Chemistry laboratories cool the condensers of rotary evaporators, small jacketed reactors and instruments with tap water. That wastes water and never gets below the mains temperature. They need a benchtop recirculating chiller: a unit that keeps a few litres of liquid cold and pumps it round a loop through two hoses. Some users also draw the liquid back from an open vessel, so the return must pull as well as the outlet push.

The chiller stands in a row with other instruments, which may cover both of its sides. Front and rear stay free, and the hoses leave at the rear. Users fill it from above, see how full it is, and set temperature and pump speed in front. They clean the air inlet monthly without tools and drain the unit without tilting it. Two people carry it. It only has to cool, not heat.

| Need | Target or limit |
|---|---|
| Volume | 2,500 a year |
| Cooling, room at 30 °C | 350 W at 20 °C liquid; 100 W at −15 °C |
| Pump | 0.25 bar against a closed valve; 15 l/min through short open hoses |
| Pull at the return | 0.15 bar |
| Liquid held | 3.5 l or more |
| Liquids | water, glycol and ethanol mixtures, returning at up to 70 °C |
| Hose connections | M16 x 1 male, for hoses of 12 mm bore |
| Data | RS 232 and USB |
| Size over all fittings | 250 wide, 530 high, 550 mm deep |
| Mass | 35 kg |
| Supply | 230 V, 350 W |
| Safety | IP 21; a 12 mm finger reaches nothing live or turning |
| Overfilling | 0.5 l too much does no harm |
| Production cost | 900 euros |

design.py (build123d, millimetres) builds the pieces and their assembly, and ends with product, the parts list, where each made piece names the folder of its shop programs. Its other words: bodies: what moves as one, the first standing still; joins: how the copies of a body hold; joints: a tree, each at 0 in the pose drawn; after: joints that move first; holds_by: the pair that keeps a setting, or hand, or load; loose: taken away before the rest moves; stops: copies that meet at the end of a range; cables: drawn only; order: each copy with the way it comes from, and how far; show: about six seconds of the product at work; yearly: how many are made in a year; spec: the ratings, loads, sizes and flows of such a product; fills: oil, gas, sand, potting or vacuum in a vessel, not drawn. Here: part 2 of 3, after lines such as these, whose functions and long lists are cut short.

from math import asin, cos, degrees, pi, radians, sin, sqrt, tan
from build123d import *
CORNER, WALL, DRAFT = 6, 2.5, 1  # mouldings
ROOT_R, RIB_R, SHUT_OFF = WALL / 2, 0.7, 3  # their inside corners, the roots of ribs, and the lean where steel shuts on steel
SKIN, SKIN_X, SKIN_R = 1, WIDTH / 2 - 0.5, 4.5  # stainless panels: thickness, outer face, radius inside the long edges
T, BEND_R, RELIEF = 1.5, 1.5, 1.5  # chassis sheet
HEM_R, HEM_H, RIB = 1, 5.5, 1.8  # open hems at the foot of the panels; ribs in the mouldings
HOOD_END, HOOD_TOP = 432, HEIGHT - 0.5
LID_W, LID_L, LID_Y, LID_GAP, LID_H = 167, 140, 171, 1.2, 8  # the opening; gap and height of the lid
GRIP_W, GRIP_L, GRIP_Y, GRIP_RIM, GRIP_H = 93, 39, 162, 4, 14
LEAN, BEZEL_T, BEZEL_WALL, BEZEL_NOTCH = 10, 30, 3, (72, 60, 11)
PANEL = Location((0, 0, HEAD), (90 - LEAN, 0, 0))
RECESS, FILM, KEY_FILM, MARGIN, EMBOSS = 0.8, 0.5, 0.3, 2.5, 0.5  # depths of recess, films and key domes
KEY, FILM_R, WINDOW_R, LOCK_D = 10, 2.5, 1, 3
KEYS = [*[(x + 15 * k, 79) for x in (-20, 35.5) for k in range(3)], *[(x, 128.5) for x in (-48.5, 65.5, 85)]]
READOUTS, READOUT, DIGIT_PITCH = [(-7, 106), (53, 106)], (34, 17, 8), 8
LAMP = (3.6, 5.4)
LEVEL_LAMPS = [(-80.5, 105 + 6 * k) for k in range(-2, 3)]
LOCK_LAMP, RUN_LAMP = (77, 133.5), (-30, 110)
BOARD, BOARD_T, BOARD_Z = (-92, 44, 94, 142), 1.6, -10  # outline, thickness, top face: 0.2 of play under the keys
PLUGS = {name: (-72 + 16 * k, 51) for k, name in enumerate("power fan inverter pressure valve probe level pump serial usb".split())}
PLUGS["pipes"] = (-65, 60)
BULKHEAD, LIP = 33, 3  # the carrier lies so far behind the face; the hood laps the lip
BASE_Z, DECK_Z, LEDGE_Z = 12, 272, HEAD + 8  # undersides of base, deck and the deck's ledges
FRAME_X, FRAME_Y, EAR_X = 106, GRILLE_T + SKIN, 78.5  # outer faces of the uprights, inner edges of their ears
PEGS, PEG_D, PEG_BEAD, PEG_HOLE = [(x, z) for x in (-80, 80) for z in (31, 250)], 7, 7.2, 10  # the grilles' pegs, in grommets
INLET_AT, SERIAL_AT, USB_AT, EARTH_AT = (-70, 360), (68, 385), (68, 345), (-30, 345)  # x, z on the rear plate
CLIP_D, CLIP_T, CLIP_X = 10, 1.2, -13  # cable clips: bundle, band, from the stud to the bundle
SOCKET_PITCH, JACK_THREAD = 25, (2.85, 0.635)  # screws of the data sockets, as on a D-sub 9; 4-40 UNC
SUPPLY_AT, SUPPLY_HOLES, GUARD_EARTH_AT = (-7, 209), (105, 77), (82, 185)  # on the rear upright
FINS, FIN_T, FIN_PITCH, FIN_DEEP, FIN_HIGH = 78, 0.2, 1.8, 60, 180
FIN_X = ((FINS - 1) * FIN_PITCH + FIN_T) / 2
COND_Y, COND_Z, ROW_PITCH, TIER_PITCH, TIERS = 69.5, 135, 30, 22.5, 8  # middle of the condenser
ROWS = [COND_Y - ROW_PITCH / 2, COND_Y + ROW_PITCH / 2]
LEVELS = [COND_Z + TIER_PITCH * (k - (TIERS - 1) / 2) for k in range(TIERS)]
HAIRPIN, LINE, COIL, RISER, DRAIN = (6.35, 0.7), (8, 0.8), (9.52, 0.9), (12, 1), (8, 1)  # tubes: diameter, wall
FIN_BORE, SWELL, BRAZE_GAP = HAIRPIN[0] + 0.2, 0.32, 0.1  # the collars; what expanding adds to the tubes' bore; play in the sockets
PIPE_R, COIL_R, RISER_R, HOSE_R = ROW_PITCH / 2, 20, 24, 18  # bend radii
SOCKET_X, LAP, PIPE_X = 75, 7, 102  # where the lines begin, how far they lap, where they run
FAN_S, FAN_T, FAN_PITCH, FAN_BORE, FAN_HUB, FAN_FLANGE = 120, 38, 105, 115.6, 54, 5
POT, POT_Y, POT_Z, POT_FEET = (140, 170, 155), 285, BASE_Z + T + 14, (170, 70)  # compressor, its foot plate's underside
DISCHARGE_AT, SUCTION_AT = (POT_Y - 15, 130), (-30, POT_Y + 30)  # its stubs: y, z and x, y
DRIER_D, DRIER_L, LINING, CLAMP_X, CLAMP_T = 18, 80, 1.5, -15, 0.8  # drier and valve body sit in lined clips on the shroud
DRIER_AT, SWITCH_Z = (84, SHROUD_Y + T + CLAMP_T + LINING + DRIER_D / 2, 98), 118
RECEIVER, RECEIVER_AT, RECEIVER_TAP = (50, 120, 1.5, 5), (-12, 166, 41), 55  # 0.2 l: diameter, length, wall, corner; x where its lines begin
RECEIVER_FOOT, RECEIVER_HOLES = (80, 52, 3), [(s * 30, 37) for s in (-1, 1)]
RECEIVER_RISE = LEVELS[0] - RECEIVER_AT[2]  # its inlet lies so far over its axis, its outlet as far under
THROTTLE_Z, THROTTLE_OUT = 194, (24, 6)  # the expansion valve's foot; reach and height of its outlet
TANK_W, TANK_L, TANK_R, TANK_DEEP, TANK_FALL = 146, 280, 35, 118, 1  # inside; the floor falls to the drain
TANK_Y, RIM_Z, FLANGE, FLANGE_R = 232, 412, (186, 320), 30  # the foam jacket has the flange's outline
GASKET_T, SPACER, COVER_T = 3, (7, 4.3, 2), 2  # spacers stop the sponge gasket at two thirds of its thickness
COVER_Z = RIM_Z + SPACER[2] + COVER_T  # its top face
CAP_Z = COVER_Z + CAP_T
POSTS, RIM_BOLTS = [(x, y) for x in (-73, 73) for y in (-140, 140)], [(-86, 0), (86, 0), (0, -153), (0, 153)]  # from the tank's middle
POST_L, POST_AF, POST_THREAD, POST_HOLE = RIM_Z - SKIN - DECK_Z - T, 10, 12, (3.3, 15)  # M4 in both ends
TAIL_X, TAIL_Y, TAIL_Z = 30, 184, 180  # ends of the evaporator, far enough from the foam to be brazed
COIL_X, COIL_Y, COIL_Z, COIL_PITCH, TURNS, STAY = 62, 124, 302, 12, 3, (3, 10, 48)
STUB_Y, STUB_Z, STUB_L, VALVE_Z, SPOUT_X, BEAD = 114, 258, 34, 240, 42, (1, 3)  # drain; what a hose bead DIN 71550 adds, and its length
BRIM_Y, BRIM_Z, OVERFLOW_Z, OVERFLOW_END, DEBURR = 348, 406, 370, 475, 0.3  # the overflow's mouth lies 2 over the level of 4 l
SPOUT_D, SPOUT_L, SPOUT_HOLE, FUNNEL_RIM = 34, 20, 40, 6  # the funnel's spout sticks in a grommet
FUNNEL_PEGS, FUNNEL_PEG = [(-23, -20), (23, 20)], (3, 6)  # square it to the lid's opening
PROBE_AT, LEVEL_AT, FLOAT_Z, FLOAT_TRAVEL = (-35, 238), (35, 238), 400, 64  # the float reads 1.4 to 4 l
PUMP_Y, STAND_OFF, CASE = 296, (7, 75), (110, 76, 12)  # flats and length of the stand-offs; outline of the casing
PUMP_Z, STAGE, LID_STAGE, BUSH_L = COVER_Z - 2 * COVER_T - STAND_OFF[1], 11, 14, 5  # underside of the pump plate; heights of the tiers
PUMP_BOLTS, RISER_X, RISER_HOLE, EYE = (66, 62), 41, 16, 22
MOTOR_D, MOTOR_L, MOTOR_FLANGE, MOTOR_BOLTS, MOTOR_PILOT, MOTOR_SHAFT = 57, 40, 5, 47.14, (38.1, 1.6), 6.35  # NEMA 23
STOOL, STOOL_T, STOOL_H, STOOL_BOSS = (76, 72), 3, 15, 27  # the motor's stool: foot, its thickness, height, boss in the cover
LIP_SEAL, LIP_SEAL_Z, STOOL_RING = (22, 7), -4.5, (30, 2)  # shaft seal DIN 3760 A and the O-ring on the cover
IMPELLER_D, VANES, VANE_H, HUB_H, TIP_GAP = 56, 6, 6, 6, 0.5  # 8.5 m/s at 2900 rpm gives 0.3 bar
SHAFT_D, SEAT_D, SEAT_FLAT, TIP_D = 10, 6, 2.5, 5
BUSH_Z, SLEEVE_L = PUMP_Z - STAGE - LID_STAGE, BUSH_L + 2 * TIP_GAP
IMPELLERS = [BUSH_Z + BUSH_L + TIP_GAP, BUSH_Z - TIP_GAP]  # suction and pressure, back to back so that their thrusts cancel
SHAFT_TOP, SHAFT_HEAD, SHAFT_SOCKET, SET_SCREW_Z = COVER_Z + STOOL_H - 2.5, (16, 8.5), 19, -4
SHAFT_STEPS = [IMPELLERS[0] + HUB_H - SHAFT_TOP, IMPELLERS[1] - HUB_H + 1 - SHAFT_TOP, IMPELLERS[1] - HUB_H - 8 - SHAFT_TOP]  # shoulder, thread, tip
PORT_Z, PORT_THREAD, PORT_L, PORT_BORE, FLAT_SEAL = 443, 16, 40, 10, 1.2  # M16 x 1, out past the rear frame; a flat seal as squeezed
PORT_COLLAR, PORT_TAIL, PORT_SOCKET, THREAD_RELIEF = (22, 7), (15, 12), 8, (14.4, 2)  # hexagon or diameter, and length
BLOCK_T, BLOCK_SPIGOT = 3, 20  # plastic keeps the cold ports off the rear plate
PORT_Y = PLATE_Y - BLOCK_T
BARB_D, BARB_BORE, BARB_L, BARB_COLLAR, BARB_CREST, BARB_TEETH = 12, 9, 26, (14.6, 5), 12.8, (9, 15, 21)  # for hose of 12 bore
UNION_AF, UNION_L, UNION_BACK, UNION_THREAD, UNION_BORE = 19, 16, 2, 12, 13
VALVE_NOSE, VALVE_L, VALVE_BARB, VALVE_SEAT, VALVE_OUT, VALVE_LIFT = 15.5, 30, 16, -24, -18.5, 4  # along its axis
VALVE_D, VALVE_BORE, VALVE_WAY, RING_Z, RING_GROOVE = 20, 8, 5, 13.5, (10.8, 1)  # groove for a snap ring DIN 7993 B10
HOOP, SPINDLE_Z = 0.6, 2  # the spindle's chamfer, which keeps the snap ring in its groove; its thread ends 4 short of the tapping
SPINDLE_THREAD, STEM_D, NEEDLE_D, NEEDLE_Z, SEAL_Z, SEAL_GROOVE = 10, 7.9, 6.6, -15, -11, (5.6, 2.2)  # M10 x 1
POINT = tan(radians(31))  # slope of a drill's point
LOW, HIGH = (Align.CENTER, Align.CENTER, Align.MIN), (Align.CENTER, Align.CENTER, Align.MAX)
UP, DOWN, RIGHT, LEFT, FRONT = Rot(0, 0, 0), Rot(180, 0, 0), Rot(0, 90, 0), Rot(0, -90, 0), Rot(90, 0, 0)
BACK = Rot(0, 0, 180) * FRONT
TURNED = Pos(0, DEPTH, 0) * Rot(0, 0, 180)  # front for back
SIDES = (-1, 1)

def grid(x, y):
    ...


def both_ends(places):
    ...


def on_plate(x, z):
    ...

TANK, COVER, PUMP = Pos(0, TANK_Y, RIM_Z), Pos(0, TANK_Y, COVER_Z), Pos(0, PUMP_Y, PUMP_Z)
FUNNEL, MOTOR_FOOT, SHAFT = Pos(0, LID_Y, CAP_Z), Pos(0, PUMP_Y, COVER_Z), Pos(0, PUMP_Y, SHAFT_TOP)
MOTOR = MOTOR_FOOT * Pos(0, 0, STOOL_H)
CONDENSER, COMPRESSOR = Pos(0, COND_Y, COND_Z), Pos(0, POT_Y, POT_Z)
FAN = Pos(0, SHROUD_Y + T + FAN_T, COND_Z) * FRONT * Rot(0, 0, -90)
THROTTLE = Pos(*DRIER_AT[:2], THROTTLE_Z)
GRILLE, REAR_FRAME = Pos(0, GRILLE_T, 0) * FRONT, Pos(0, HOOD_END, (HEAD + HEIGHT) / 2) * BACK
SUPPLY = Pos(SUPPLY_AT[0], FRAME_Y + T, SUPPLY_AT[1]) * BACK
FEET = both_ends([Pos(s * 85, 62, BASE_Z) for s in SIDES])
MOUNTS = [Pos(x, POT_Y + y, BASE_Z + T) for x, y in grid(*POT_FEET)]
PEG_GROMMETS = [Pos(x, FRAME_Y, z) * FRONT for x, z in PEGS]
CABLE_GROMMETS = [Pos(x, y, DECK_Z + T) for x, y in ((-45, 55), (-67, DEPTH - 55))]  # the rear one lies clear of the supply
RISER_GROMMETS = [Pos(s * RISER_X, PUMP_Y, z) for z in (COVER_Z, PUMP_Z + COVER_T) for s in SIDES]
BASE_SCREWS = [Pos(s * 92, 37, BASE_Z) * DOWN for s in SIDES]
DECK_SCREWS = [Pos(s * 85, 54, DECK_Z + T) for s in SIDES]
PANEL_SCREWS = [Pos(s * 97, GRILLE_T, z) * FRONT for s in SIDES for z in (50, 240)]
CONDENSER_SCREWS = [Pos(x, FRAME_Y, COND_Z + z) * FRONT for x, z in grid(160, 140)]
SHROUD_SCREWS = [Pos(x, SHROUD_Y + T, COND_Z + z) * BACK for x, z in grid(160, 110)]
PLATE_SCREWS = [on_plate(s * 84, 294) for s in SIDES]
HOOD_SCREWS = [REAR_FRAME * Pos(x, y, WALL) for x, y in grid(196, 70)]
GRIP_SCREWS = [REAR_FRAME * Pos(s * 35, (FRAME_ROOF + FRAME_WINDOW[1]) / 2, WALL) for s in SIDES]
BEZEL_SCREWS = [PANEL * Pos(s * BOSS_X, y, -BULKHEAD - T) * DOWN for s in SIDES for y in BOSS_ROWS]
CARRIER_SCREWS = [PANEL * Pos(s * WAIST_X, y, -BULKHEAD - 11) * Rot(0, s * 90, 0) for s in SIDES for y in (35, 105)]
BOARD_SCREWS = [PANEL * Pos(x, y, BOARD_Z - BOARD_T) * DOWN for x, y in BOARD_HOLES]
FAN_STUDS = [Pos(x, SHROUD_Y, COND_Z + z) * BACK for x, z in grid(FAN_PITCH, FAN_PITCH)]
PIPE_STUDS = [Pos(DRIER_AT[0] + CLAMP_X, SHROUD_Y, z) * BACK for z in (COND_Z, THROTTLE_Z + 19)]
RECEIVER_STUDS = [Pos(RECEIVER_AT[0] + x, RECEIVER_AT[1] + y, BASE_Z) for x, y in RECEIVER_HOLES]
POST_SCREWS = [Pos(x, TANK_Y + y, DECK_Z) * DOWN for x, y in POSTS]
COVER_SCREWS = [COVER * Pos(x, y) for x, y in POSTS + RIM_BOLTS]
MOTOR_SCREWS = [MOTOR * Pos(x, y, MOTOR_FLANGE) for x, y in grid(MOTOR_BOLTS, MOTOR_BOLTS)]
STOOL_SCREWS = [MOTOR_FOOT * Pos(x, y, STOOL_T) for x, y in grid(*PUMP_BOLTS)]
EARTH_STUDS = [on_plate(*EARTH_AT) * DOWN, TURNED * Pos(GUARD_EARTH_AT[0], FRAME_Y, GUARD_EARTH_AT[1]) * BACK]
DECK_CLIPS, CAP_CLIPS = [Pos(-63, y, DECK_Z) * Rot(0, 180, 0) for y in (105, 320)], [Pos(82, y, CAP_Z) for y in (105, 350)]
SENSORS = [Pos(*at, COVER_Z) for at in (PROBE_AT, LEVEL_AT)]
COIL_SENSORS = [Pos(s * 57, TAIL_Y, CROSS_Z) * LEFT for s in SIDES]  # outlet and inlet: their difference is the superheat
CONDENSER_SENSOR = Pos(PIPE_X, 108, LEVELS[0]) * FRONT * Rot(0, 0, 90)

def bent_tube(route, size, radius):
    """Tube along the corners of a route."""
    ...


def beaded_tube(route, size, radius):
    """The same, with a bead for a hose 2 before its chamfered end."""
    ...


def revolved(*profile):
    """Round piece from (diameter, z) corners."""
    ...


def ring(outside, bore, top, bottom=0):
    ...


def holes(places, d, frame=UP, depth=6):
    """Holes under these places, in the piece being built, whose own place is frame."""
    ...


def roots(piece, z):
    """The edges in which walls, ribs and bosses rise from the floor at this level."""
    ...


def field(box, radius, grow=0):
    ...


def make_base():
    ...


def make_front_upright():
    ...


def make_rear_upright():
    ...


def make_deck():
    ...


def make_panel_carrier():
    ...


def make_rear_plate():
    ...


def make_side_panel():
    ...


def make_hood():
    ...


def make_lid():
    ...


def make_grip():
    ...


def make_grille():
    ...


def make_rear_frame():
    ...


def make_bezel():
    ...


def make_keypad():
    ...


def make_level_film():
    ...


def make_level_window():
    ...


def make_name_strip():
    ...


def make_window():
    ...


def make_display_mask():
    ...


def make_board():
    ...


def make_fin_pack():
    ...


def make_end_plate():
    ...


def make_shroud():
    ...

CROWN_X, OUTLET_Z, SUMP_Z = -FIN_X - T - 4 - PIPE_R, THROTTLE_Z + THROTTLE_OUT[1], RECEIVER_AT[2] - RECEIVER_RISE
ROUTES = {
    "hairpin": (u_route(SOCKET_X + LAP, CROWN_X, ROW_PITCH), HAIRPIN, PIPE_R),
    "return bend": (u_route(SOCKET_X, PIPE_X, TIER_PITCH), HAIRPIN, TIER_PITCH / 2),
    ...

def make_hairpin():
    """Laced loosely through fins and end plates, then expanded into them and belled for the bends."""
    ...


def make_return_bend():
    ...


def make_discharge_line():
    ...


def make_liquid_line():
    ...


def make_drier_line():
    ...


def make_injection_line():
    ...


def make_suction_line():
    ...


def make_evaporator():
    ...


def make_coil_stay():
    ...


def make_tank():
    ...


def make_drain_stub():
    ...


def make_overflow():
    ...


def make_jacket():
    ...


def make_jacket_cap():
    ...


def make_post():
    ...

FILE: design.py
def make_gasket():
    with BuildPart() as gasket:
        with BuildSketch():
            RectangleRounded(*FLANGE, FLANGE_R)
            RectangleRounded(TANK_W + 10, TANK_L + 10, TANK_R + 5, mode=Mode.SUBTRACT)
        extrude(amount=GASKET_T)
        holes(COVER_SCREWS, SPACER[0] + 0.5, TANK)
    return gasket.part


def make_cover():
    with BuildPart() as cover:
        with BuildSketch():
            RectangleRounded(*FLANGE, FLANGE_R)
        extrude(amount=-COVER_T)
        holes(COVER_SCREWS + STOOL_SCREWS, 4.5, COVER)
        holes([Pos(0, LID_Y, COVER_Z)], SPOUT_HOLE, COVER)
        holes([MOTOR_FOOT], STOOL_BOSS + 0.3, COVER)
        holes(RISER_GROMMETS[:2], RISER_HOLE, COVER)
        holes(SENSORS, 10.3, COVER)
    return cover.part


def make_funnel():
    ledge, top, floor = HOOD_TOP - LID_H - CAP_Z, HOOD_TOP - SKIN - SPACER[2] - CAP_Z, 70
    section = lambda z, w, l, r: Pos(0, 0, z) * field((-w / 2, -l / 2, w / 2, l / 2), r)
    with BuildPart() as funnel:
        loft([section(0, floor, floor, 22), section(ledge - WALL, LID_W - 8, LID_L - 8, 12)])
        extrude(section(top, LID_W + 2 * WALL, LID_L + 2 * WALL, 4), amount=ledge - WALL - top, taper=DRAFT)
        extrude(section(top, LID_W + 2 * FUNNEL_RIM, LID_L + 2 * FUNNEL_RIM, 7), amount=-2)  # rim for the seal under the hood
        Cone(SPOUT_D / 2 - 0.5, SPOUT_D / 2, SPOUT_L, align=HIGH)
        with Locations(*FUNNEL_PEGS):
            Cone(FUNNEL_PEG[0] / 2 - 0.1, FUNNEL_PEG[0] / 2, FUNNEL_PEG[1], align=HIGH)
        extrude(section(top, LID_W, LID_L, 1.5), amount=ledge - top, taper=DRAFT, mode=Mode.SUBTRACT)
        loft([section(WALL, floor - 3, floor - 3, 20), section(ledge, LID_W - 10, LID_L - 11, 10)], mode=Mode.SUBTRACT)
        add(revolved((0, WALL), (SPOUT_D - 4, WALL), (SPOUT_D - 5.2, -SPOUT_L), (0, -SPOUT_L)), mode=Mode.SUBTRACT)
    return funnel.part


def make_funnel_seal():
    with BuildPart() as seal:
        with BuildSketch():
            RectangleRounded(LID_W + 2 * FUNNEL_RIM - 2, LID_L + 2 * FUNNEL_RIM - 2, 6)
            RectangleRounded(LID_W + 2, LID_L + 2, 2, mode=Mode.SUBTRACT)
        extrude(amount=GASKET_T)
    return seal.part


def make_plug():
    d = SPOUT_D - 4.6
    with BuildPart() as plug:
        add(revolved((2, 2), (d + 7, 2), (d + 7, 0), (d, 0), (d - 1, -8), (d - 4, -8), (d - 4.4, 0), (2, 0)))  # vented through its middle
        with BuildSketch(Plane.XY.offset(2)):
            Circle(11)
        extrude(amount=14, taper=DRAFT)
        add(revolved((0, 0), (18, 0), (17.4, 14), (2, 14), (2, 16), (0, 16)), mode=Mode.SUBTRACT)
    return plug.part


# Pressure and suction pump


def make_motor_stool():
    """Stands the motor off the tank, seals its shaft, and lets air pass between the two."""
    (ring_d, cord), (seal, _), floor, pilot = STOOL_RING, LIP_SEAL, LIP_SEAL_Z - 2, MOTOR_PILOT[0] + 0.1
    with BuildPart() as stool:
        with BuildSketch():
            RectangleRounded(*STOOL, 5)
            with GridLocations(2 * RISER_X, 1, 2, 1):
                Circle(13, mode=Mode.SUBTRACT)
        extrude(amount=STOOL_T)
        with BuildSketch(Plane.XY.offset(STOOL_T)):  # ribs to the motor's screws
            with PolarLocations(MOTOR_BOLTS * cos(radians(45)), 4, 45):
                Rectangle(13, RIB + 0.4, align=(Align.MAX, Align.CENTER))
        extrude(amount=STOOL_H - STOOL_T - 1, taper=DRAFT)
        add(revolved((pilot - 0.3, STOOL_T), (pilot + 5.2, STOOL_T), (pilot + 4.8, STOOL_H), (pilot, STOOL_H)))
        with BuildSketch(Plane.XY.offset(STOOL_T)):  # vents, and the way to the set screw
            Rectangle(16, MOTOR_D)
        extrude(amount=STOOL_H, taper=-DRAFT, mode=Mode.SUBTRACT)
        with Locations(*[(x, y, STOOL_T) for x, y in grid(MOTOR_BOLTS, MOTOR_BOLTS)]):
            Cone(4.4, 4.2, STOOL_H - STOOL_T, align=LOW)
        fillet(roots(stool, STOOL_T), ROOT_R)
        with Locations(*[(x, y, STOOL_T) for x, y in grid(MOTOR_BOLTS, MOTOR_BOLTS)]):
            Cone(1.65, 1.8, STOOL_H - STOOL_T, align=LOW, mode=Mode.SUBTRACT)
        Cone(STOOL_BOSS / 2 - 0.2, STOOL_BOSS / 2, -floor, align=HIGH)
        add(revolved((0, floor), (SHAFT_D + 2, floor), (SHAFT_D + 2, LIP_SEAL_Z), (seal, LIP_SEAL_Z), (seal, STOOL_T), (0, STOOL_T)), mode=Mode.SUBTRACT)
        add(ring(ring_d + 2.8 * cord, ring_d, 0.75 * cord), mode=Mode.SUBTRACT)
        holes(STOOL_SCREWS, 4.3, MOTOR_FOOT)
    return stool.part


def make_pump_plate():
    with BuildPart() as plate:
        with BuildSketch():
            RectangleRounded(*CASE)
        extrude(amount=COVER_T)
        holes([UP], SHAFT_D + 0.8)
        holes(RISER_GROMMETS[2:], RISER_HOLE, PUMP)
        holes([Pos(*at) for at in grid(*PUMP_BOLTS)], 4.3)
    return plate.part


def stage(high, *rooms):
    """One tier of the pump housing: a floor, a wall round each room, four screw bosses."""
    with BuildPart() as tier:
        with BuildSketch():
            RectangleRounded(*CASE)
        extrude(amount=2)
        for room in rooms:
            with BuildSketch(Plane.XY.offset(2)):
                add(room)
                offset(amount=2.4)
            extrude(amount=high - 2, taper=DRAFT)
            extrude(Pos(0, 0, 2) * room, amount=high - 2, taper=-DRAFT, mode=Mode.SUBTRACT)
        with Locations(*grid(*PUMP_BOLTS)):
            Cone(4.5, 4.2, high, align=LOW)
            Cone(2.15, 2.3, high, align=LOW, mode=Mode.SUBTRACT)
    return tier.part


def make_volute():
    with BuildSketch() as room:
        Circle(IMPELLER_D / 2 + 3)
        SlotArc(Edge.make_line((14, -20), (RISER_X, 0)), PORT_BORE + 2)  # leaves along the tangent
        fillet(room.vertices().filter_by(lambda v: abs(Vector(v).length - IMPELLER_D / 2 - 3) < 0.01), 3)
    with BuildPart() as volute:
        add(stage(STAGE, room.sketch))
        holes([UP], EYE)
    return volute.part


def make_volute_lid():
    """The suction impeller runs on top of it, and throws sideways into the tank."""
    with BuildSketch() as outlet:
        with Locations((RISER_X, 0)):
            Circle(PORT_BORE / 2 + 0.5)
    with BuildPart() as lid:
        add(stage(LID_STAGE, outlet.sketch))
        Cone(SHAFT_D / 2 + 2.2, SHAFT_D / 2 + 2, BUSH_L, align=LOW)  # plain bearing, wetted by the liquid
        holes([UP], SHAFT_D + 0.25)
        holes([Pos(RISER_X, 0)], PORT_BORE + 1, depth=2)
    return lid.part


def make_suction_chamber():
    with BuildSketch() as plenum:
        with Locations((-RISER_X / 2, 0)):
            SlotCenterToCenter(RISER_X, EYE)
    with BuildSketch() as outlet:
        with Locations((RISER_X, 0)):
            Circle(EYE / 2)
    with BuildPart() as chamber:
        add(stage(STAGE, plenum.sketch, outlet.sketch))
        holes([UP], EYE - 1, depth=2)
        holes([Pos(RISER_X, 0)], PORT_BORE + 1, depth=2)
    return chamber.part


def make_impeller():
    with BuildPart() as impeller:
        Cylinder(IMPELLER_D / 2, 2, align=HIGH)
        Cone(5.3, 5.5, HUB_H, align=HIGH)
        with BuildSketch(Plane.XY.offset(-2)):
            with PolarLocations((IMPELLER_D + EYE) / 4 - 0.5, VANES):
                SlotOverall((IMPELLER_D - EYE) / 2, 1.8)  # radial, so that it works either way up
        extrude(amount=-VANE_H, taper=DRAFT)
        with BuildSketch():
            Circle(SEAT_D / 2 + 0.05)
            split(bisect_by=Plane.YZ.offset(SEAT_FLAT + 0.05), keep=Keep.BOTTOM)
        extrude(amount=-HUB_H, mode=Mode.SUBTRACT)
    return impeller.part


def make_shaft():
    (head, long), (shoulder, thread, tip) = SHAFT_HEAD, SHAFT_STEPS
    with BuildPart() as shaft:
        add(revolved((MOTOR_SHAFT + 0.02, 0), (head, 0), (head, -long), (SHAFT_D, -long), (SHAFT_D, shoulder + 1.5), (SHAFT_D - 1, shoulder), (SEAT_D, shoulder),
                     (SEAT_D, thread), (TIP_D, thread), (TIP_D, tip + 0.5), (TIP_D - 1, tip), (0, tip),
                     (0, -SHAFT_SOCKET - MOTOR_SHAFT / 2 * POINT), (MOTOR_SHAFT + 0.02, -SHAFT_SOCKET)))
        with Locations((SEAT_FLAT, 0, shoulder)):  # drives both impellers
            Box(SEAT_D, SEAT_D, shoulder - thread, align=(Align.MIN, Align.CENTER, Align.MAX), mode=Mode.SUBTRACT)
        holes([Pos(head / 2, 0, SET_SCREW_Z) * RIGHT], 4, depth=head / 2 - 1)
    return shaft.part


def make_sleeve():
    return ring(SHAFT_D, SEAT_D + 0.1, SLEEVE_L)


def make_riser():
    return bent_tube(*ROUTES["riser"])


# Ports and drain valve


def threaded_nose(length):
    """M16 x 1 male, from its flat sealing face down to the shoulder."""
    d, (neck, relief) = PORT_THREAD, THREAD_RELIEF
    return (d - 1.4, length), (d, length - 0.7), (d, relief), (neck, relief), (neck, 0)


def make_port():
    (flats, thick), (tail, long), socket = PORT_COLLAR, PORT_TAIL, RISER[0] + 0.1
    with BuildPart() as port:
        with BuildSketch():
            RegularPolygon(flats / 2, 6, major_radius=False)
            Circle(PORT_BORE / 2 + 2, mode=Mode.SUBTRACT)
        extrude(amount=-thick)
        add(revolved((PORT_BORE, PORT_L), *threaded_nose(PORT_L), (tail, 0), (tail, -long), (socket, -long), (socket, PORT_SOCKET - long), (PORT_BORE, PORT_SOCKET - long)))
    return port.part


def make_port_block():
    """Holds both hexagons against the spanner."""
    (flats, thick), top = PORT_COLLAR, BLOCK_T + T - 0.2
    with BuildPart() as block:
        with BuildSketch():
            SlotCenterToCenter(2 * RISER_X, flats + 13)
        extrude(amount=BLOCK_T)
        with BuildSketch() as collars:
            with GridLocations(2 * RISER_X, 1, 2, 1):
                RegularPolygon(flats / 2 + 2.8, 6, major_radius=False)
            fillet(collars.vertices(), 2.8)
        extrude(amount=-thick, taper=DRAFT)
        fillet(roots(block, 0), ROOT_R)
        with BuildSketch():
            with GridLocations(2 * RISER_X, 1, 2, 1):
                RegularPolygon(flats / 2 + 0.1, 6, major_radius=False)
        extrude(amount=-thick, taper=-DRAFT, mode=Mode.SUBTRACT)
        with GridLocations(2 * RISER_X, 1, 2, 1):
            Cylinder(BLOCK_SPIGOT / 2, top, align=LOW)
            Cone(PORT_THREAD / 2 + 0.2, PORT_THREAD / 2 + 0.3, top, align=LOW, mode=Mode.SUBTRACT)
    return block.part


def make_barb():
    teeth = [p for z in BARB_TEETH for p in ((BARB_D, z), (BARB_CREST, z), (BARB_CREST, z + 0.5), (BARB_D, z + 5))]
    return revolved((BARB_BORE, 0), (BARB_COLLAR[0], 0), BARB_COLLAR, (BARB_D, BARB_COLLAR[1]), *teeth, (BARB_BORE, BARB_L))


def make_union_nut():
    d, floor = PORT_THREAD, UNION_L - UNION_BACK
    with BuildPart() as nut:
        with BuildSketch():
            RegularPolygon(UNION_AF / 2, 6, major_radius=False)
        extrude(amount=UNION_L)
        add(revolved((d, 0), (UNION_AF - 0.5, 0), (UNION_AF + 4.5, 1.5), (UNION_AF + 4.5, UNION_L - 1.5), (UNION_AF - 0.5, UNION_L), (UNION_BORE, UNION_L),
                     (UNION_BORE, floor), (d - 1, floor), (d - 1, UNION_THREAD), (d, UNION_THREAD)), mode=Mode.INTERSECT)
    return nut.part


def make_valve_body():
    end, hose, d, side = -VALVE_L - VALVE_BARB, DRAIN[0], SPINDLE_THREAD, Pos(VALVE_D / 2, 0, VALVE_OUT) * RIGHT
    with BuildPart() as body:
        add(revolved((d, VALVE_NOSE), *threaded_nose(VALVE_NOSE), (VALVE_D, 0), (VALVE_D, -VALVE_L), (hose, -VALVE_L), (hose, end + 4), (hose + 1, end + 4),
                     (hose + 1, end + 3), (hose - 0.5, end), (VALVE_WAY, end), (VALVE_WAY, on_seat(VALVE_WAY)),
                     (VALVE_BORE, VALVE_SEAT), (VALVE_BORE, -4 - POINT / 2), (d - 1, -4), (d - 1, -2), (d, -2)))
        add(Pos(0, 0, RING_Z) * ring(RING_GROOVE[0], 0, RING_GROOVE[1] / 2, -RING_GROOVE[1] / 2), mode=Mode.SUBTRACT)
        holes([side], DRAIN[0] + 0.1, depth=4)
        holes([side], VALVE_WAY, depth=VALVE_D / 2)
    return body.part


def make_spindle():
    top, d, (root, wide) = RING_Z - VALVE_LIFT, SPINDLE_THREAD, SEAL_GROOVE
    with BuildPart() as spindle:
        add(revolved((0, top), (d - 2 * HOOP, top), (d, top - HOOP), (d, SPINDLE_Z), (STEM_D, SPINDLE_Z), (STEM_D, SEAL_Z), (root, SEAL_Z), (root, SEAL_Z - wide), (STEM_D, SEAL_Z - wide),
                     (STEM_D, NEEDLE_Z), (NEEDLE_D, NEEDLE_Z), (NEEDLE_D, on_seat(NEEDLE_D)), (3, on_seat(3)), (0, on_seat(3))))
        with Locations((0, 0, top)):
            Box(d + 2, 1.5, 2, align=HIGH, mode=Mode.SUBTRACT)  # for a screwdriver
    return spindle.part


def on_seat(d):
    """Where the valve's conical seat has this diameter."""
    return VALVE_SEAT - (VALVE_BORE - d) / 2 * POINT


def make_spout():
    return beaded_tube(*ROUTES["spout"])




def make_screw(d, length, head, high, point=0.4):
    with BuildPart() as screw:
        add(revolved((0, -length), (d - 2 * point if point < 1 else 0.2 * d, -length), (d, point - length), (d, 0), (head, 0), (head, high / 2), (0.6 * head, high), (0, high)))
        with Locations((0, 0, high)):
            Box(0.5 * head, 0.2 * d, high, mode=Mode.SUBTRACT)
            Box(0.2 * d, 0.5 * head, high, mode=Mode.SUBTRACT)
    return screw.part


def make_nut(d, flats, high):
    with BuildPart() as nut:
        with BuildSketch():
            RegularPolygon(flats / 2, 6, major_radius=False)
            Circle(d / 2, mode=Mode.SUBTRACT)
        extrude(amount=high)
    return nut.part


def make_lock_nut(d, flats, hexagon, high):
    with BuildPart() as nut:
        add(make_nut(d, flats, hexagon))
        add(ring(0.9 * flats, d, high, hexagon))
    return nut.part


def make_clinch_nut(d, shank, body, high):
    return revolved((d, -0.9), (shank, -0.9), (shank, 0), (body, 0), (body, high), (d, high))


def make_grommet(hole, bore, outside, t=T):
    return revolved((bore, 2), (outside - 1, 2), (outside, 0), (hole, 0), (hole, -t), (outside, -t), (outside - 1, -t - 2), (bore, -t - 2))


def make_stand_off():
    flats, long = STAND_OFF
    with BuildPart() as pillar:
        with BuildSketch():
            RegularPolygon(flats / 2, 6, major_radius=False)
        extrude(amount=long)
        holes([UP, Pos(0, 0, long)], 4, depth=POST_THREAD)
    return pillar.part


def make_jack_post():
    with BuildPart() as post:
        add(make_nut(JACK_THREAD[0], 4.75, 4.8))
        add(ring(JACK_THREAD[0], 0, 0.6, -6))
    return post.part


def make_foot():
    return revolved((5.3, 0), (25, 0), (21, -BASE_Z), (11, -BASE_Z), (11, -3.4), (5.3, -3.4))


def make_mount():
    return revolved((9, 0), (28, 0), (24, 14), (16, 14), (16, 16), (20, 16), (17, 22), (9, 22))


def make_o_ring(bore, cord):
    with BuildPart() as seal:
        Torus((bore + cord) / 2, cord / 2)
    return seal.part


def make_shaft_seal():
    d, high = LIP_SEAL
    return revolved((d + 0.2, 0), (d + 0.2, high), (SHAFT_D + 1, high), (SHAFT_D - 0.6, 2), (SHAFT_D + 1, 1), (SHAFT_D + 4, 1), (SHAFT_D + 4, high - 2), (d - 3, high - 2), (d - 3, 0))


def make_circlip():
    with BuildPart() as clip:
        Torus(SPINDLE_THREAD / 2, 0.4, major_angle=325)
    return clip.part


def make_clip(hole):
    with BuildPart() as clip:
        with BuildSketch(Plane.XZ):
            with Locations((CLIP_X, 0)):
                Rectangle(5 - CLIP_X, 2 * CLIP_T, align=Align.MIN)
            with Locations((CLIP_X, CLIP_D / 2 + CLIP_T)):
                Circle(CLIP_D / 2 + CLIP_T)
                Circle(CLIP_D / 2, mode=Mode.SUBTRACT)
        extrude(amount=5, both=True)
        if hole:
            holes([UP], hole)
    return clip.part


def make_pipe_clip():
    """The steel band of a P-clip; its screw lies on +x."""
    r, bend, upper, end = DRIER_D / 2 + LINING + CLAMP_T / 2, 1.5 + CLAMP_T / 2, 1.5 * CLAMP_T + 0.2, 6 - CLAMP_X
    fall = asin((r + CLAMP_T / 2 - upper - bend) / (r + bend))
    knee = (r + bend) * cos(fall)
    with BuildPart() as band:
        with BuildLine(Plane.XZ) as path:
            Line((end, CLAMP_T / 2), (0, CLAMP_T / 2))
            CenterArc((0, r + CLAMP_T / 2), r, -90, -270 - degrees(fall))
            CenterArc((knee, upper + bend), bend, 180 - degrees(fall), 90 + degrees(fall))
            Line((knee, upper), (end, upper))
        with BuildSketch(Plane((end, 0, CLAMP_T / 2), x_dir=(0, 1, 0), z_dir=(-1, 0, 0))):
            Rectangle(12, CLAMP_T)
        sweep(path=path.line)
        holes([Pos(-CLAMP_X, 0)], 5.3)
        fillet(band.edges().filter_by(Axis.Z).group_by(Axis.X)[-1], 4.8)
    return band.part


def make_clip_lining():
    with BuildPart() as lining:
        with BuildSketch(Plane.YZ) as channel:  # grips the band's edges
            with Locations((0, LINING / 2)):
                Rectangle(14.4, 2 * CLAMP_T + LINING)
            with Locations((0, CLAMP_T / 2)):
                Rectangle(12.1, CLAMP_T + 0.1, mode=Mode.SUBTRACT)
            with Locations((0, -0.5)):
                Rectangle(8, 1.2, mode=Mode.SUBTRACT)
        extrude(amount=7.5)
        revolve(channel.sketch, axis=Axis((0, 0, DRIER_D / 2 + LINING + CLAMP_T), (0, 1, 0)), revolution_arc=297)
        split(bisect_by=Plane.XY)
    return lining.part


def make_pipe_sensor(d):
    """A bead in a copper capsule, on a spring clip."""
    with BuildPart() as sensor:
        Cylinder(d / 2 + 0.4, 8)
        with Locations((d / 2 + 1.3, 0)):
            Cylinder(1.5, 14)
        Cylinder(d / 2, 14, mode=Mode.SUBTRACT)
    return sensor.part


def make_earth_lug():
    with BuildPart() as lug:
        add(ring(8, 4.3, 0.8))
        with Locations((0, -3.5, 0)):
            Box(4, 6, 0.8, align=(Align.CENTER, Align.MAX, Align.MIN))
        with Locations((0, -8, 0)):
            Box(4, 8, 4, align=(Align.CENTER, Align.MAX, Align.MIN))
    return lug.part


def make_filter():
    with BuildPart() as mat:
        Box(2 * FIN_X - 0.4, FIN_HIGH - 0.4, COND_Y - FIN_DEEP / 2 - FRAME_Y - T, align=LOW)
    return mat.part


def make_fan_frame():
    with BuildPart() as frame:
        with BuildSketch(Plane.XY, Plane.XY.offset(FAN_T - FAN_FLANGE)):
            RectangleRounded(FAN_S, FAN_S, 6.3)
        extrude(amount=FAN_FLANGE)
        Cylinder(FAN_S / 2 - 0.2, FAN_T, align=LOW)
        Cylinder(FAN_BORE / 2, FAN_T, align=LOW, mode=Mode.SUBTRACT)
        Cylinder(FAN_HUB / 2, 4.5, align=LOW)
        with PolarLocations(0, 2, angular_range=180):
            Box(FAN_BORE + 1, 4.6, 4.5, align=LOW)
        holes([Pos(*at) for at in grid(FAN_PITCH, FAN_PITCH)], 4.3, depth=FAN_T)
    return frame.part


def make_fan_rotor():
    with BuildPart() as rotor:
        with Locations((0, 0, FAN_T / 2 + 2.2)):
            with PolarLocations(FAN_BORE / 3, 5):
                Box(32, 38, 1.5, rotation=(40, 0, 0))
            Cylinder(FAN_HUB / 2, FAN_T - 5.4)
            Cylinder(FAN_BORE / 2 - 1.5, FAN_T - 5.4, mode=Mode.INTERSECT)
    return rotor.part


def stub(size, start, end):
    """A unit's copper tail, with a sized socket for this tube."""
    d, wall = size
    return revolved((d - 2 * wall, start), (d + 1.6, start), (d + 1.6, end), (d + BRAZE_GAP, end), (d + BRAZE_GAP, end - LAP), (d - 2 * wall, end - LAP))


def make_compressor():
    w, l, h = POT
    discharge, suction = Pos(0, DISCHARGE_AT[0] - POT_Y, DISCHARGE_AT[1] - POT_Z) * RIGHT, Pos(SUCTION_AT[0], SUCTION_AT[1] - POT_Y, 0)
    with BuildPart() as compressor:
        with BuildSketch():
            RectangleRounded(w, l, 55)
        extrude(amount=h)
        fillet(compressor.edges().filter_by(Plane.XY), 35)
        with BuildSketch():
            with GridLocations(1, POT_FEET[1], 1, 2):
                SlotCenterToCenter(POT_FEET[0], 30)
        extrude(amount=2)
        holes(MOUNTS, 16, COMPRESSOR, 20)
        with Locations((0, l / 2 - 10, 80)):  # inverter, with the terminal cover
            Box(90, 42, 90, align=(Align.CENTER, Align.MIN, Align.CENTER))
        with Locations(discharge):
            add(stub(HAIRPIN, w / 2 - 5, SOCKET_X + LAP))
        with Locations(suction):
            add(stub(LINE, h - 10, h + 15))
        with Locations(Pos(0, 0, 110) * LEFT):  # charging stub, pinched and brazed shut
            add(revolved((0, w / 2 - 5), (6.35, w / 2 - 5), (6.35, w / 2 + 22), (2, w / 2 + 28), (0, w / 2 + 28)))
    return compressor.part


def make_receiver():
    """Holds the liquid that the expansion valve doesn't call for, so that the condenser stays drained."""
    (d, long, wall, corner), bore = RECEIVER, HAIRPIN[0] - 2 * HAIRPIN[1]
    with BuildPart() as receiver:
        with BuildSketch():
            RectangleRounded(long, d, corner)
            RectangleRounded(long - 2 * wall, d - 2 * wall, corner - wall, mode=Mode.SUBTRACT)
            split(bisect_by=Plane.XZ)
        revolve(axis=Axis.X)
        with Locations((0, -8, BASE_Z + T - RECEIVER_AT[2])):
            Box(*RECEIVER_FOOT, align=(Align.CENTER, Align.MIN, Align.MIN))
        holes(RECEIVER_STUDS, 5.5, Pos(RECEIVER_AT))
        with Locations(*[Pos(0, 0, s * RECEIVER_RISE) * RIGHT for s in SIDES]):
            Cylinder(bore / 2, long, align=LOW, mode=Mode.SUBTRACT)
            add(stub(HAIRPIN, long / 2 - wall, RECEIVER_TAP - RECEIVER_AT[0] + LAP))
    return receiver.part


def make_drier():
    socket = HAIRPIN[0] + BRAZE_GAP
    end = [(5, LAP), (socket, LAP), (socket, 0), (8.5, 0), (8.5, 8), (DRIER_D, 14)]
    with BuildPart() as drier:
        add(revolved(*end, *[(d, DRIER_L - z) for d, z in end[::-1]]))
        with Locations(Pos(0, 0, SWITCH_Z - DRIER_AT[2]) * BACK):  # side port
            add(ring(9, 0, 17, 8))
            add(revolved((0, 0), (3, 0), (3, 17 - LAP), (socket, 17 - LAP), (socket, 17), (0, 17)), mode=Mode.SUBTRACT)
    return drier.part


def make_pressure_switch():
    return revolved((0, 20), (4, 20), (4, 0), (6.35, 0), (6.35, 26), (18, 26), (18, 52), (0, 52))


def make_throttle():
    (reach, high), bore, tail = THROTTLE_OUT, HAIRPIN[0] - 2 * HAIRPIN[1], DRIER_AT[2] + DRIER_L - LAP - THROTTLE_Z
    with BuildPart() as valve:
        add(revolved((0, 11), (bore, 11), (bore, tail), (HAIRPIN[0], tail), (HAIRPIN[0], 0), (DRIER_D, 0), (DRIER_D, 35), (34, 35), (34, 61), (17, 61), (17, 69), (0, 69)))
        with Locations(Pos(0, 0, high) * BACK):
            add(stub(LINE, 5, reach))
        holes([Pos(0, 5, high) * BACK], bore - 0.2, depth=5)
    return valve.part


def make_line_sleeve(*route):
    return bent_tube(route, (LINE[0] + 12, 6), PIPE_R)


def make_riser_sleeve():
    return bent_tube([(0, PUMP_Y, COVER_Z + 2), (0, PUMP_Y, PORT_Z), (0, PORT_Y - PORT_COLLAR[1], PORT_Z)], (RISER[0] + 12, 6), RISER_R)


def make_drain_hose():
    return bent_tube([(0, FRAME_Y + T + VALVE_L + 1, VALVE_Z), (0, STUB_Y, VALVE_Z), (0, STUB_Y, DECK_Z - 2)], (DRAIN[0] + 4, 2), HOSE_R)


def make_motor():
    with BuildPart() as motor:
        with BuildSketch():
            RectangleRounded(MOTOR_D, MOTOR_D, 5)
        extrude(amount=MOTOR_FLANGE)
        Cylinder(MOTOR_D / 2 - 0.1, MOTOR_L, align=LOW)
        Cylinder(MOTOR_PILOT[0] / 2, MOTOR_PILOT[1], align=HIGH)
        holes([UP], MOTOR_SHAFT + 0.1, depth=30)
        holes(MOTOR_SCREWS, 5, MOTOR)
    return motor.part


def make_motor_shaft():
    with BuildPart() as shaft:
        add(ring(MOTOR_SHAFT, 0, 30, SHAFT_TOP - MOTOR.position.Z - SHAFT_SOCKET + 1))
        with Locations((MOTOR_SHAFT / 2 - 0.5, 0, -3)):
            Box(2, MOTOR_SHAFT, 20, align=(Align.MIN, Align.CENTER, Align.MAX), mode=Mode.SUBTRACT)
    return shaft.part


SENSOR_Z = -COVER_T - FLAT_SEAL  # the sensors' collars, under their seals


def make_probe():
    return revolved((0, 12), (10, 12), (10, SENSOR_Z), (16, SENSOR_Z), (16, SENSOR_Z - 5), (4, SENSOR_Z - 5), (4, -105), (0, -105))


def make_level_stem():
    top, bottom = FLOAT_Z - COVER_Z + 10, FLOAT_Z - FLOAT_TRAVEL - COVER_Z - 10  # stop collars
    return revolved((0, 12), (10, 12), (10, SENSOR_Z), (16, SENSOR_Z), (16, top), (8, top), (8, bottom), (14, bottom), (14, bottom - 3), (0, bottom - 3))


def make_float():
    return revolved((8.6, -10), (20, -10), (26, -6), (26, 6), (20, 10), (8.6, 10))


TERMINALS = [Pos(56, -41 + 9.5 * k, 17) for k in range(7)]  # of the supply: L, N, earth, minus twice, plus twice


def make_supply():
    with BuildPart() as supply:
        Box(129, 97, 5, align=LOW)
        with Locations((-8.5, 0, 0)):
            Box(112, 97, 30, align=LOW)
        with Locations((55, -12, 0)):
            Box(15, 68, 17, align=LOW)
        with Locations(*TERMINALS):
            Cylinder(3.3, 2.5, align=LOW)
        holes([Pos(*at) for at in grid(*SUPPLY_HOLES)], 3, depth=4)
    return supply.part

def make_inlet():
    with BuildPart() as inlet:
        Box(31, 51.5, 3, align=LOW)
        with BuildSketch():
            RectangleRounded(27.1, 47.1, 2.3)
        extrude(amount=-24)
        with BuildSketch(Plane((0, -13.5, 3))):  # IEC 60320 C14
            Polygon((-12.3, -8.3), (12.3, -8.3), (12.3, 3.3), (7.3, 8.3), (-7.3, 8.3), (-12.3, 3.3), align=None)
        extrude(amount=-16.5, mode=Mode.SUBTRACT)
        with Locations((-7, -15.5, -14), (7, -15.5, -14), (0, -11.5, -14)):
            Box(2, 4, 15.5, align=LOW)
        with Locations((-4, 14, -24), (4, 14, -24), (0, -11.5, -24)):
            Box(0.8, 4.8, 8, align=HIGH)
        with Locations((0, 14, 3), (0, 0.3, 3)):
            Box(19, 9, 3)
        with BuildSketch(Plane.XZ):
            Polygon((-14.75, -T - 0.1), (-13, -T - 7), (13, -T - 7), (14.75, -T - 0.1), align=None)
        extrude(amount=4, both=True)
    return inlet.part


def make_serial_socket():
    with BuildPart() as socket:
        with Locations((0, 0, -T)):
            Box(SOCKET_PITCH + 6, 12.5, 16, align=HIGH)
        with BuildSketch(Plane.XY.offset(-T)) as shell:  # D-sub 9, female: 16.3 x 7.9
            Trapezoid(17.2, 7.9, 80, rotation=180)
            fillet(shell.vertices(), 2.5)
            with Locations(*[(1.385 * k, 1.42 if k % 2 == 0 else -1.42) for k in range(-4, 5)]):
                Circle(0.55, mode=Mode.SUBTRACT)
        extrude(amount=6)
        holes([Pos(s * SOCKET_PITCH / 2, 0) for s in SIDES], JACK_THREAD[0], depth=9)
    return socket.part


def make_usb_socket():
    with BuildPart() as socket:
        with Locations((0, 0, -T)):
            Box(SOCKET_PITCH + 7, 14, 16, align=HIGH)
            Box(12, 11, 5, align=LOW)
            Box(9, 8, 10, mode=Mode.SUBTRACT)
        holes([Pos(s * SOCKET_PITCH / 2, 0) for s in SIDES], 3, depth=9)
    return socket.part


def make_readout():
    with BuildPart() as body:
        Box(*READOUT[:2], READOUT[2] - 0.2, align=LOW)
    return body.part


def make_digit():
    with BuildPart() as digit:
        with BuildSketch(Plane.XY.offset(READOUT[2] - 0.2)):
            Rectangle(5.6, 12)
            with GridLocations(1, 5.5, 1, 2):
                Rectangle(3.6, 4.5, mode=Mode.SUBTRACT)
        extrude(amount=0.2)
    return digit.part


def make_key_switch():
    with BuildPart() as switch:
        Box(6, 6, 3.5, align=LOW)
        Cylinder(1.75, 9.5, align=LOW)
    return switch.part


def make_level_lamp():
    with BuildPart() as lamp:
        Box(*LAMP, -RECESS - FILM - 0.3 - BOARD_Z, align=LOW)
    return lamp.part


# Words for the product's lists
STAINLESS, GALVANISED, BLUE = "stainless steel 304", "galvanised steel DX51D", "#6685c2 plastic"
HARD = "stainless steel 17-4PH"  # clinches into stainless sheet
X, Y, Z = (1, 0, 0), (0, 1, 0), (0, 0, 1)
NX, NY, NZ = (-1, 0, 0), (0, -1, 0), (0, 0, -1)
OUT = (0, -cos(radians(LEAN)), sin(radians(LEAN)))
IN = tuple(-c for c in OUT)


def made(name, material, finish, **more):
    return {name: {"folder": name.lower().replace(" ", "_"), "material": material, "finish": finish, **more}}


def bought(name, what, material=None, finish=None, grams=None, **more):
    given = {"bought": what, "material": material, "finish": finish, "grams": grams, **more}
    return {name: {key: value for key, value in given.items() if value}}


def thread(male, d, pitch, start, end, at=(0, 0)):
    return {"male": male, "d": d, "pitch": pitch, "from": [*at, start], "to": [*at, end]}


def copies(name, last, first=1):
    return [f"{name}-{k}" for k in range(first, last + 1)]


def put(names, way=None, travel=30, **more):
    step = {"put": [names] if isinstance(names, str) else names, **more}
    return step | {"from": way, "travel": travel} if way else step


def cable(d, colour, *points):
    ends = [Vector(p) for p in points]
    ways = [(b - a).normalized() for a, b in zip([ends[0], *ends], [*ends[1:], ends[-1]])]
    return {"d": d, "finish": f"{colour} plastic", "through": [["frame", tuple(p), tuple(w)] for p, w in zip(ends, ways)]}


def from_board(name):
    return [(PANEL * Pos(*PLUGS[name], z)).position for z in (BOARD_Z - BOARD_T, -BULKHEAD, -BULKHEAD - 14)]


def through_deck(k, lane):
    """Down through a grommet, in one of its six lanes."""
    return [(CABLE_GROMMETS[k] * Rot(0, 0, 60 * lane) * Pos(3.6, 0, z)).position for z in (22, 0, -9)]


def clipped(clip, lane):
    """Through a clip, in one of its six lanes."""
    return [(clip * Pos(CLIP_X, y, CLIP_D / 2 + CLIP_T) * Rot(0, 60 * lane, 0) * Pos(3, 0, 0)).position for y in (-12, 12)]


def under_deck(name, lane):
    return [*from_board(name), *through_deck(0, lane), *clipped(DECK_CLIPS[0], lane)]


def over_cap(name, lane):
    x = 62 + 4 * lane
    return [*from_board(name), (x, 57, 385), (x, 61, CAP_Z - 4), (x, 69, CAP_Z + 7), *clipped(CAP_CLIPS[0], lane), (x, 225, CAP_Z + 6)]


def to_sensor(place, d):
    return [(place * Pos(d / 2 + x, 0, 5)).position for x in (22, 2.8)]


def terminal(k):
    return [(TURNED * SUPPLY * TERMINALS[k] * Pos(0, 0, z)).position for z in (24, 2.5)]


def inlet_tab(x, y):
    return [(on_plate(*INLET_AT) * Pos(x, y, z)).position for z in (-30, -35)]


def lug_end(k):
    return [(EARTH_STUDS[k] * Pos(0, y, T + z)).position for y, z in ((-26, 8), (-15, 2))]


if __name__ == "__main__":
    grille, side_panel, end_plate, hairpin, return_bend = make_grille(), make_side_panel(), make_end_plate(), make_hairpin(), make_return_bend()
    impeller, riser, port, barb, union_nut = make_impeller(), make_riser(), make_port(), make_barb(), make_union_nut()
    sheet_screw, bezel_screw, board_screw = make_screw(3.5, 9.5, 6.6, 2.9, 2.8), make_screw(4.2, 16, 8, 3.5, 3.4), make_screw(2.9, 8, 5.5, 2.4, 2.3)
    long_screw, foot_screw, pump_screw = make_screw(4, 12, 8, 3.1), make_screw(5, 8, 9.5, 3.7), make_screw(4, 45, 8, 3.1)
    socket_screw, supply_screw, mount_screw = make_screw(3, 6, 5.6, 2.4), make_screw(3, 5, 5.6, 2.4), make_screw(6, 30, 12, 4.6)
    nut, large_nut, sensor_nut, panel_nut = make_lock_nut(4, 7, 3.2, 5), make_lock_nut(5, 8, 4.7, 6.2), make_nut(10, 16, 5), make_nut(PORT_THREAD, 24, 8)
    foot, foot_nut, mount, mount_nut = make_foot(), make_clinch_nut(5, 6.4, 8.7, 2), make_mount(), make_clinch_nut(6, 8.7, 11, 4)
    mount_sleeve, mount_washer, post, stand_off, stay, lug = ring(9, 6.4, 22), ring(18, 6.4, 1.6), make_post(), make_stand_off(), make_coil_stay(), make_earth_lug()
    stud, fan_stud, pipe_stud, jack_post, port_washer = ring(4, 0, 10), ring(4, 0, 12), ring(5, 0, 12), make_jack_post(), ring(30, 17, 3)
    cable_clip, cap_clip = make_clip(4.4), make_clip(0)
    pipe_clip, lining, coil_sensor = make_pipe_clip(), make_clip_lining(), make_pipe_sensor(LINE[0])
    spacer, riser_sleeve, flat_seal, hose_clamp = ring(*SPACER), make_riser_sleeve(), ring(14.5, PORT_BORE, 1.5), ring(12.8, 11.4, 6)
    peg_grommet, cable_grommet, riser_grommet = make_grommet(PEG_HOLE, PEG_D, 14), make_grommet(16, 12, 21), make_grommet(RISER_HOLE, RISER[0] - 1, 21, COVER_T)
    readout, digit, level_lamp, key_switch = make_readout(), make_digit(), make_level_lamp(), make_key_switch()
    films, parts = PANEL * Pos(0, 0, -RECESS), PANEL * Pos(0, 0, BOARD_Z)
    barb_z, hub_end = PORT_L + FLAT_SEAL, IMPELLERS[1] - HUB_H
    assembly = Compound(children=[
        Pos() * make_base(),  # Base-1
        *[place * foot for place in FEET],  # Foot
        *[place * Pos(0, 0, T) * foot_nut for place in FEET],  # Foot nut
        *[place * Pos(0, 0, -3.4) * DOWN * foot_screw for place in FEET],  # Foot screw
        Pos() * make_front_upright(),  # Front upright-1
        TURNED * make_rear_upright(),  # Rear upright-1
        Pos() * make_deck(),  # Deck-1
        Pos() * make_rear_plate(),  # Rear plate-1
        *[place * side_panel for place in (UP, TURNED)],  # Side panel
        Pos() * make_hood(),  # Hood-1
        Pos(0, LID_Y, HOOD_TOP) * make_lid(),  # Lid-1
        Pos(0, GRIP_Y, HOOD_TOP) * make_grip(),  # Grip-1
        *[place * grille for place in both_ends([GRILLE])],  # Grille
        *[place * peg_grommet for place in both_ends(PEG_GROMMETS)],  # Peg grommet
        *[place * cable_grommet for place in CABLE_GROMMETS],  # Cable grommet
        REAR_FRAME * make_rear_frame(),  # Rear frame-1
        *[place * sheet_screw for place in both_ends(BASE_SCREWS + DECK_SCREWS)],  # Frame screw
        *[place * sheet_screw for place in both_ends(PANEL_SCREWS)],  # Panel screw
        *[place * sheet_screw for place in CONDENSER_SCREWS + SHROUD_SCREWS],  # Condenser screw
        *[place * sheet_screw for place in PLATE_SCREWS + HOOD_SCREWS + GRIP_SCREWS],  # Rear screw
        PANEL * make_bezel(),  # Bezel-1
        films * make_keypad(),  # Keypad-1
        films * make_level_film(),  # Level film-1
        films * Pos(0, 0, -FILM) * make_level_window(),  # Level window-1
        films * Pos(*LOCK_LAMP, KEY_FILM) * ring(LOCK_D - 0.05, 0, 0, -8),  # Light pipe-1
        films * make_name_strip(),  # Name strip-1
        films * make_window(),  # Window-1
        films * Pos(0, 0, -FILM) * make_display_mask(),  # Display mask-1
        parts * Pos(0, 0, -BOARD_T) * make_board(),  # Board-1
        *[parts * Pos(*at) * readout for at in READOUTS],  # Readout
        *[parts * Pos(x + DIGIT_PITCH * (k - 1.5), y) * digit for x, y in READOUTS for k in range(4)],  # Digit
        *[parts * Pos(*at) * level_lamp for at in LEVEL_LAMPS],  # Level lamp
        *[parts * Pos(*at) * key_switch for at in KEYS],  # Key switch
        *[place * board_screw for place in BOARD_SCREWS],  # Board screw
        *[place * bezel_screw for place in BEZEL_SCREWS],  # Bezel screw
        PANEL * make_panel_carrier(),  # Panel carrier-1
        *[place * sheet_screw for place in CARRIER_SCREWS],  # Carrier screw
        CONDENSER * RIGHT * Pos(0, 0, -FIN_X) * make_fin_pack(),  # Fin pack-1
        *[CONDENSER * Rot(0, turn, 0) * CONDENSER.inverse() * end_plate for turn in (0, 180)],  # End plate
        *[Pos(0, COND_Y, z) * hairpin for z in LEVELS],  # Hairpin
        *[Pos(0, ROWS[k % 2], LEVELS[k] + TIER_PITCH / 2) * FRONT * return_bend for k in range(TIERS - 1)],  # Return bend
        Pos(0, COND_Y - FIN_DEEP / 2, COND_Z) * FRONT * make_filter(),  # Filter-1
        Pos() * make_shroud(),  # Shroud-1
        FAN * make_fan_frame(),  # Fan frame-1
        FAN * make_fan_rotor(),  # Fan rotor-1
        *[place * fan_stud for place in FAN_STUDS],  # Fan stud
        *[place * Pos(0, 0, T + FAN_FLANGE) * nut for place in FAN_STUDS],  # Fan nut
        COMPRESSOR * make_compressor(),  # Compressor-1
        *[place * mount for place in MOUNTS],  # Mount
        *[place * mount_sleeve for place in MOUNTS],  # Mount sleeve
        *[place * Pos(0, 0, 22) * mount_washer for place in MOUNTS],  # Mount washer
        *[place * Pos(0, 0, 23.6) * mount_screw for place in MOUNTS],  # Mount screw
        *[place * Pos(0, 0, -T) * DOWN * mount_nut for place in MOUNTS],  # Mount nut
        Pos() * make_discharge_line(),  # Discharge line-1
        Pos() * make_liquid_line(),  # Liquid line-1
        Pos(*RECEIVER_AT) * make_receiver(),  # Receiver-1
        *[place * pipe_stud for place in RECEIVER_STUDS],  # Receiver stud
        *[place * Pos(0, 0, T + RECEIVER_FOOT[2]) * large_nut for place in RECEIVER_STUDS],  # Receiver nut
        Pos() * make_drier_line(),  # Drier line-1
        Pos(*DRIER_AT) * make_drier(),  # Drier-1
        Pos(DRIER_AT[0], DRIER_AT[1] + 17 - LAP, SWITCH_Z) * BACK * make_pressure_switch(),  # Pressure switch-1
        THROTTLE * make_throttle(),  # Expansion valve-1
        *[place * pipe_stud for place in PIPE_STUDS],  # Pipe stud
        *[place * Pos(CLAMP_X, 0, T) * pipe_clip for place in PIPE_STUDS],  # Pipe clip
        *[place * Pos(CLAMP_X, 0, T) * lining for place in PIPE_STUDS],  # Clip lining
        *[place * Pos(0, 0, T + 2 * CLAMP_T + 0.2) * Rot(0, 0, 30) * large_nut for place in PIPE_STUDS],  # Pipe nut
        *[place * coil_sensor for place in COIL_SENSORS],  # Coil sensor
        CONDENSER_SENSOR * make_pipe_sensor(HAIRPIN[0]),  # Condenser sensor-1
        Pos() * make_injection_line(),  # Injection line-1
        Pos() * make_suction_line(),  # Suction line-1
        Pos() * make_line_sleeve((-TAIL_X, TAIL_Y, DECK_Z), *ROUTES["suction"][0][1:]),  # Line sleeve-1
        Pos() * make_line_sleeve((DRIER_AT[0], DRIER_AT[1] + 12, OUTLET_Z), *ROUTES["injection"][0][1:-1], (TAIL_X, TAIL_Y, DECK_Z)),  # Injection sleeve-1
        Pos() * make_evaporator(),  # Evaporator-1
        *[TANK * Pos(s * (COIL_X - (COIL[0] + STAY[0]) / 2), 0, 0.05 - TANK_DEEP) * stay for s in SIDES],  # Coil stay
        TANK * make_tank(),  # Tank-1
        TANK * make_jacket(),  # Jacket-1
        COVER * make_jacket_cap(),  # Jacket cap-1
        Pos() * make_overflow(),  # Overflow-1
        on_plate(0, OVERFLOW_Z) * ring(RISER[0] + 12, RISER[0], -T - 2, -58.5),  # Overflow sleeve-1
        on_plate(0, OVERFLOW_Z) * cable_grommet,  # Overflow grommet-1
        Pos(0, STUB_Y, STUB_Z) * make_drain_stub(),  # Drain stub-1
        TANK * Pos(0, 0, (SPACER[2] - GASKET_T) / 2) * make_gasket(),  # Gasket-1
        *[TANK * Pos(x, y) * spacer for x, y in POSTS + RIM_BOLTS],  # Spacer
        COVER * make_cover(),  # Cover-1
        *[Pos(x, TANK_Y + y, DECK_Z + T) * post for x, y in POSTS],  # Post
        *[place * long_screw for place in POST_SCREWS],  # Post screw
        *[place * long_screw for place in COVER_SCREWS],  # Cover screw
        *[TANK * Pos(x, y, -SKIN) * DOWN * nut for x, y in RIM_BOLTS],  # Cover nut
        FUNNEL * make_funnel(),  # Funnel-1
        Pos(0, LID_Y, COVER_Z) * make_grommet(SPOUT_HOLE, SPOUT_D - 2, 48, COVER_T),  # Funnel grommet-1
        Pos(0, LID_Y, HOOD_TOP - SKIN - GASKET_T) * make_funnel_seal(),  # Funnel seal-1
        FUNNEL * Pos(0, 0, WALL) * make_plug(),  # Plug-1
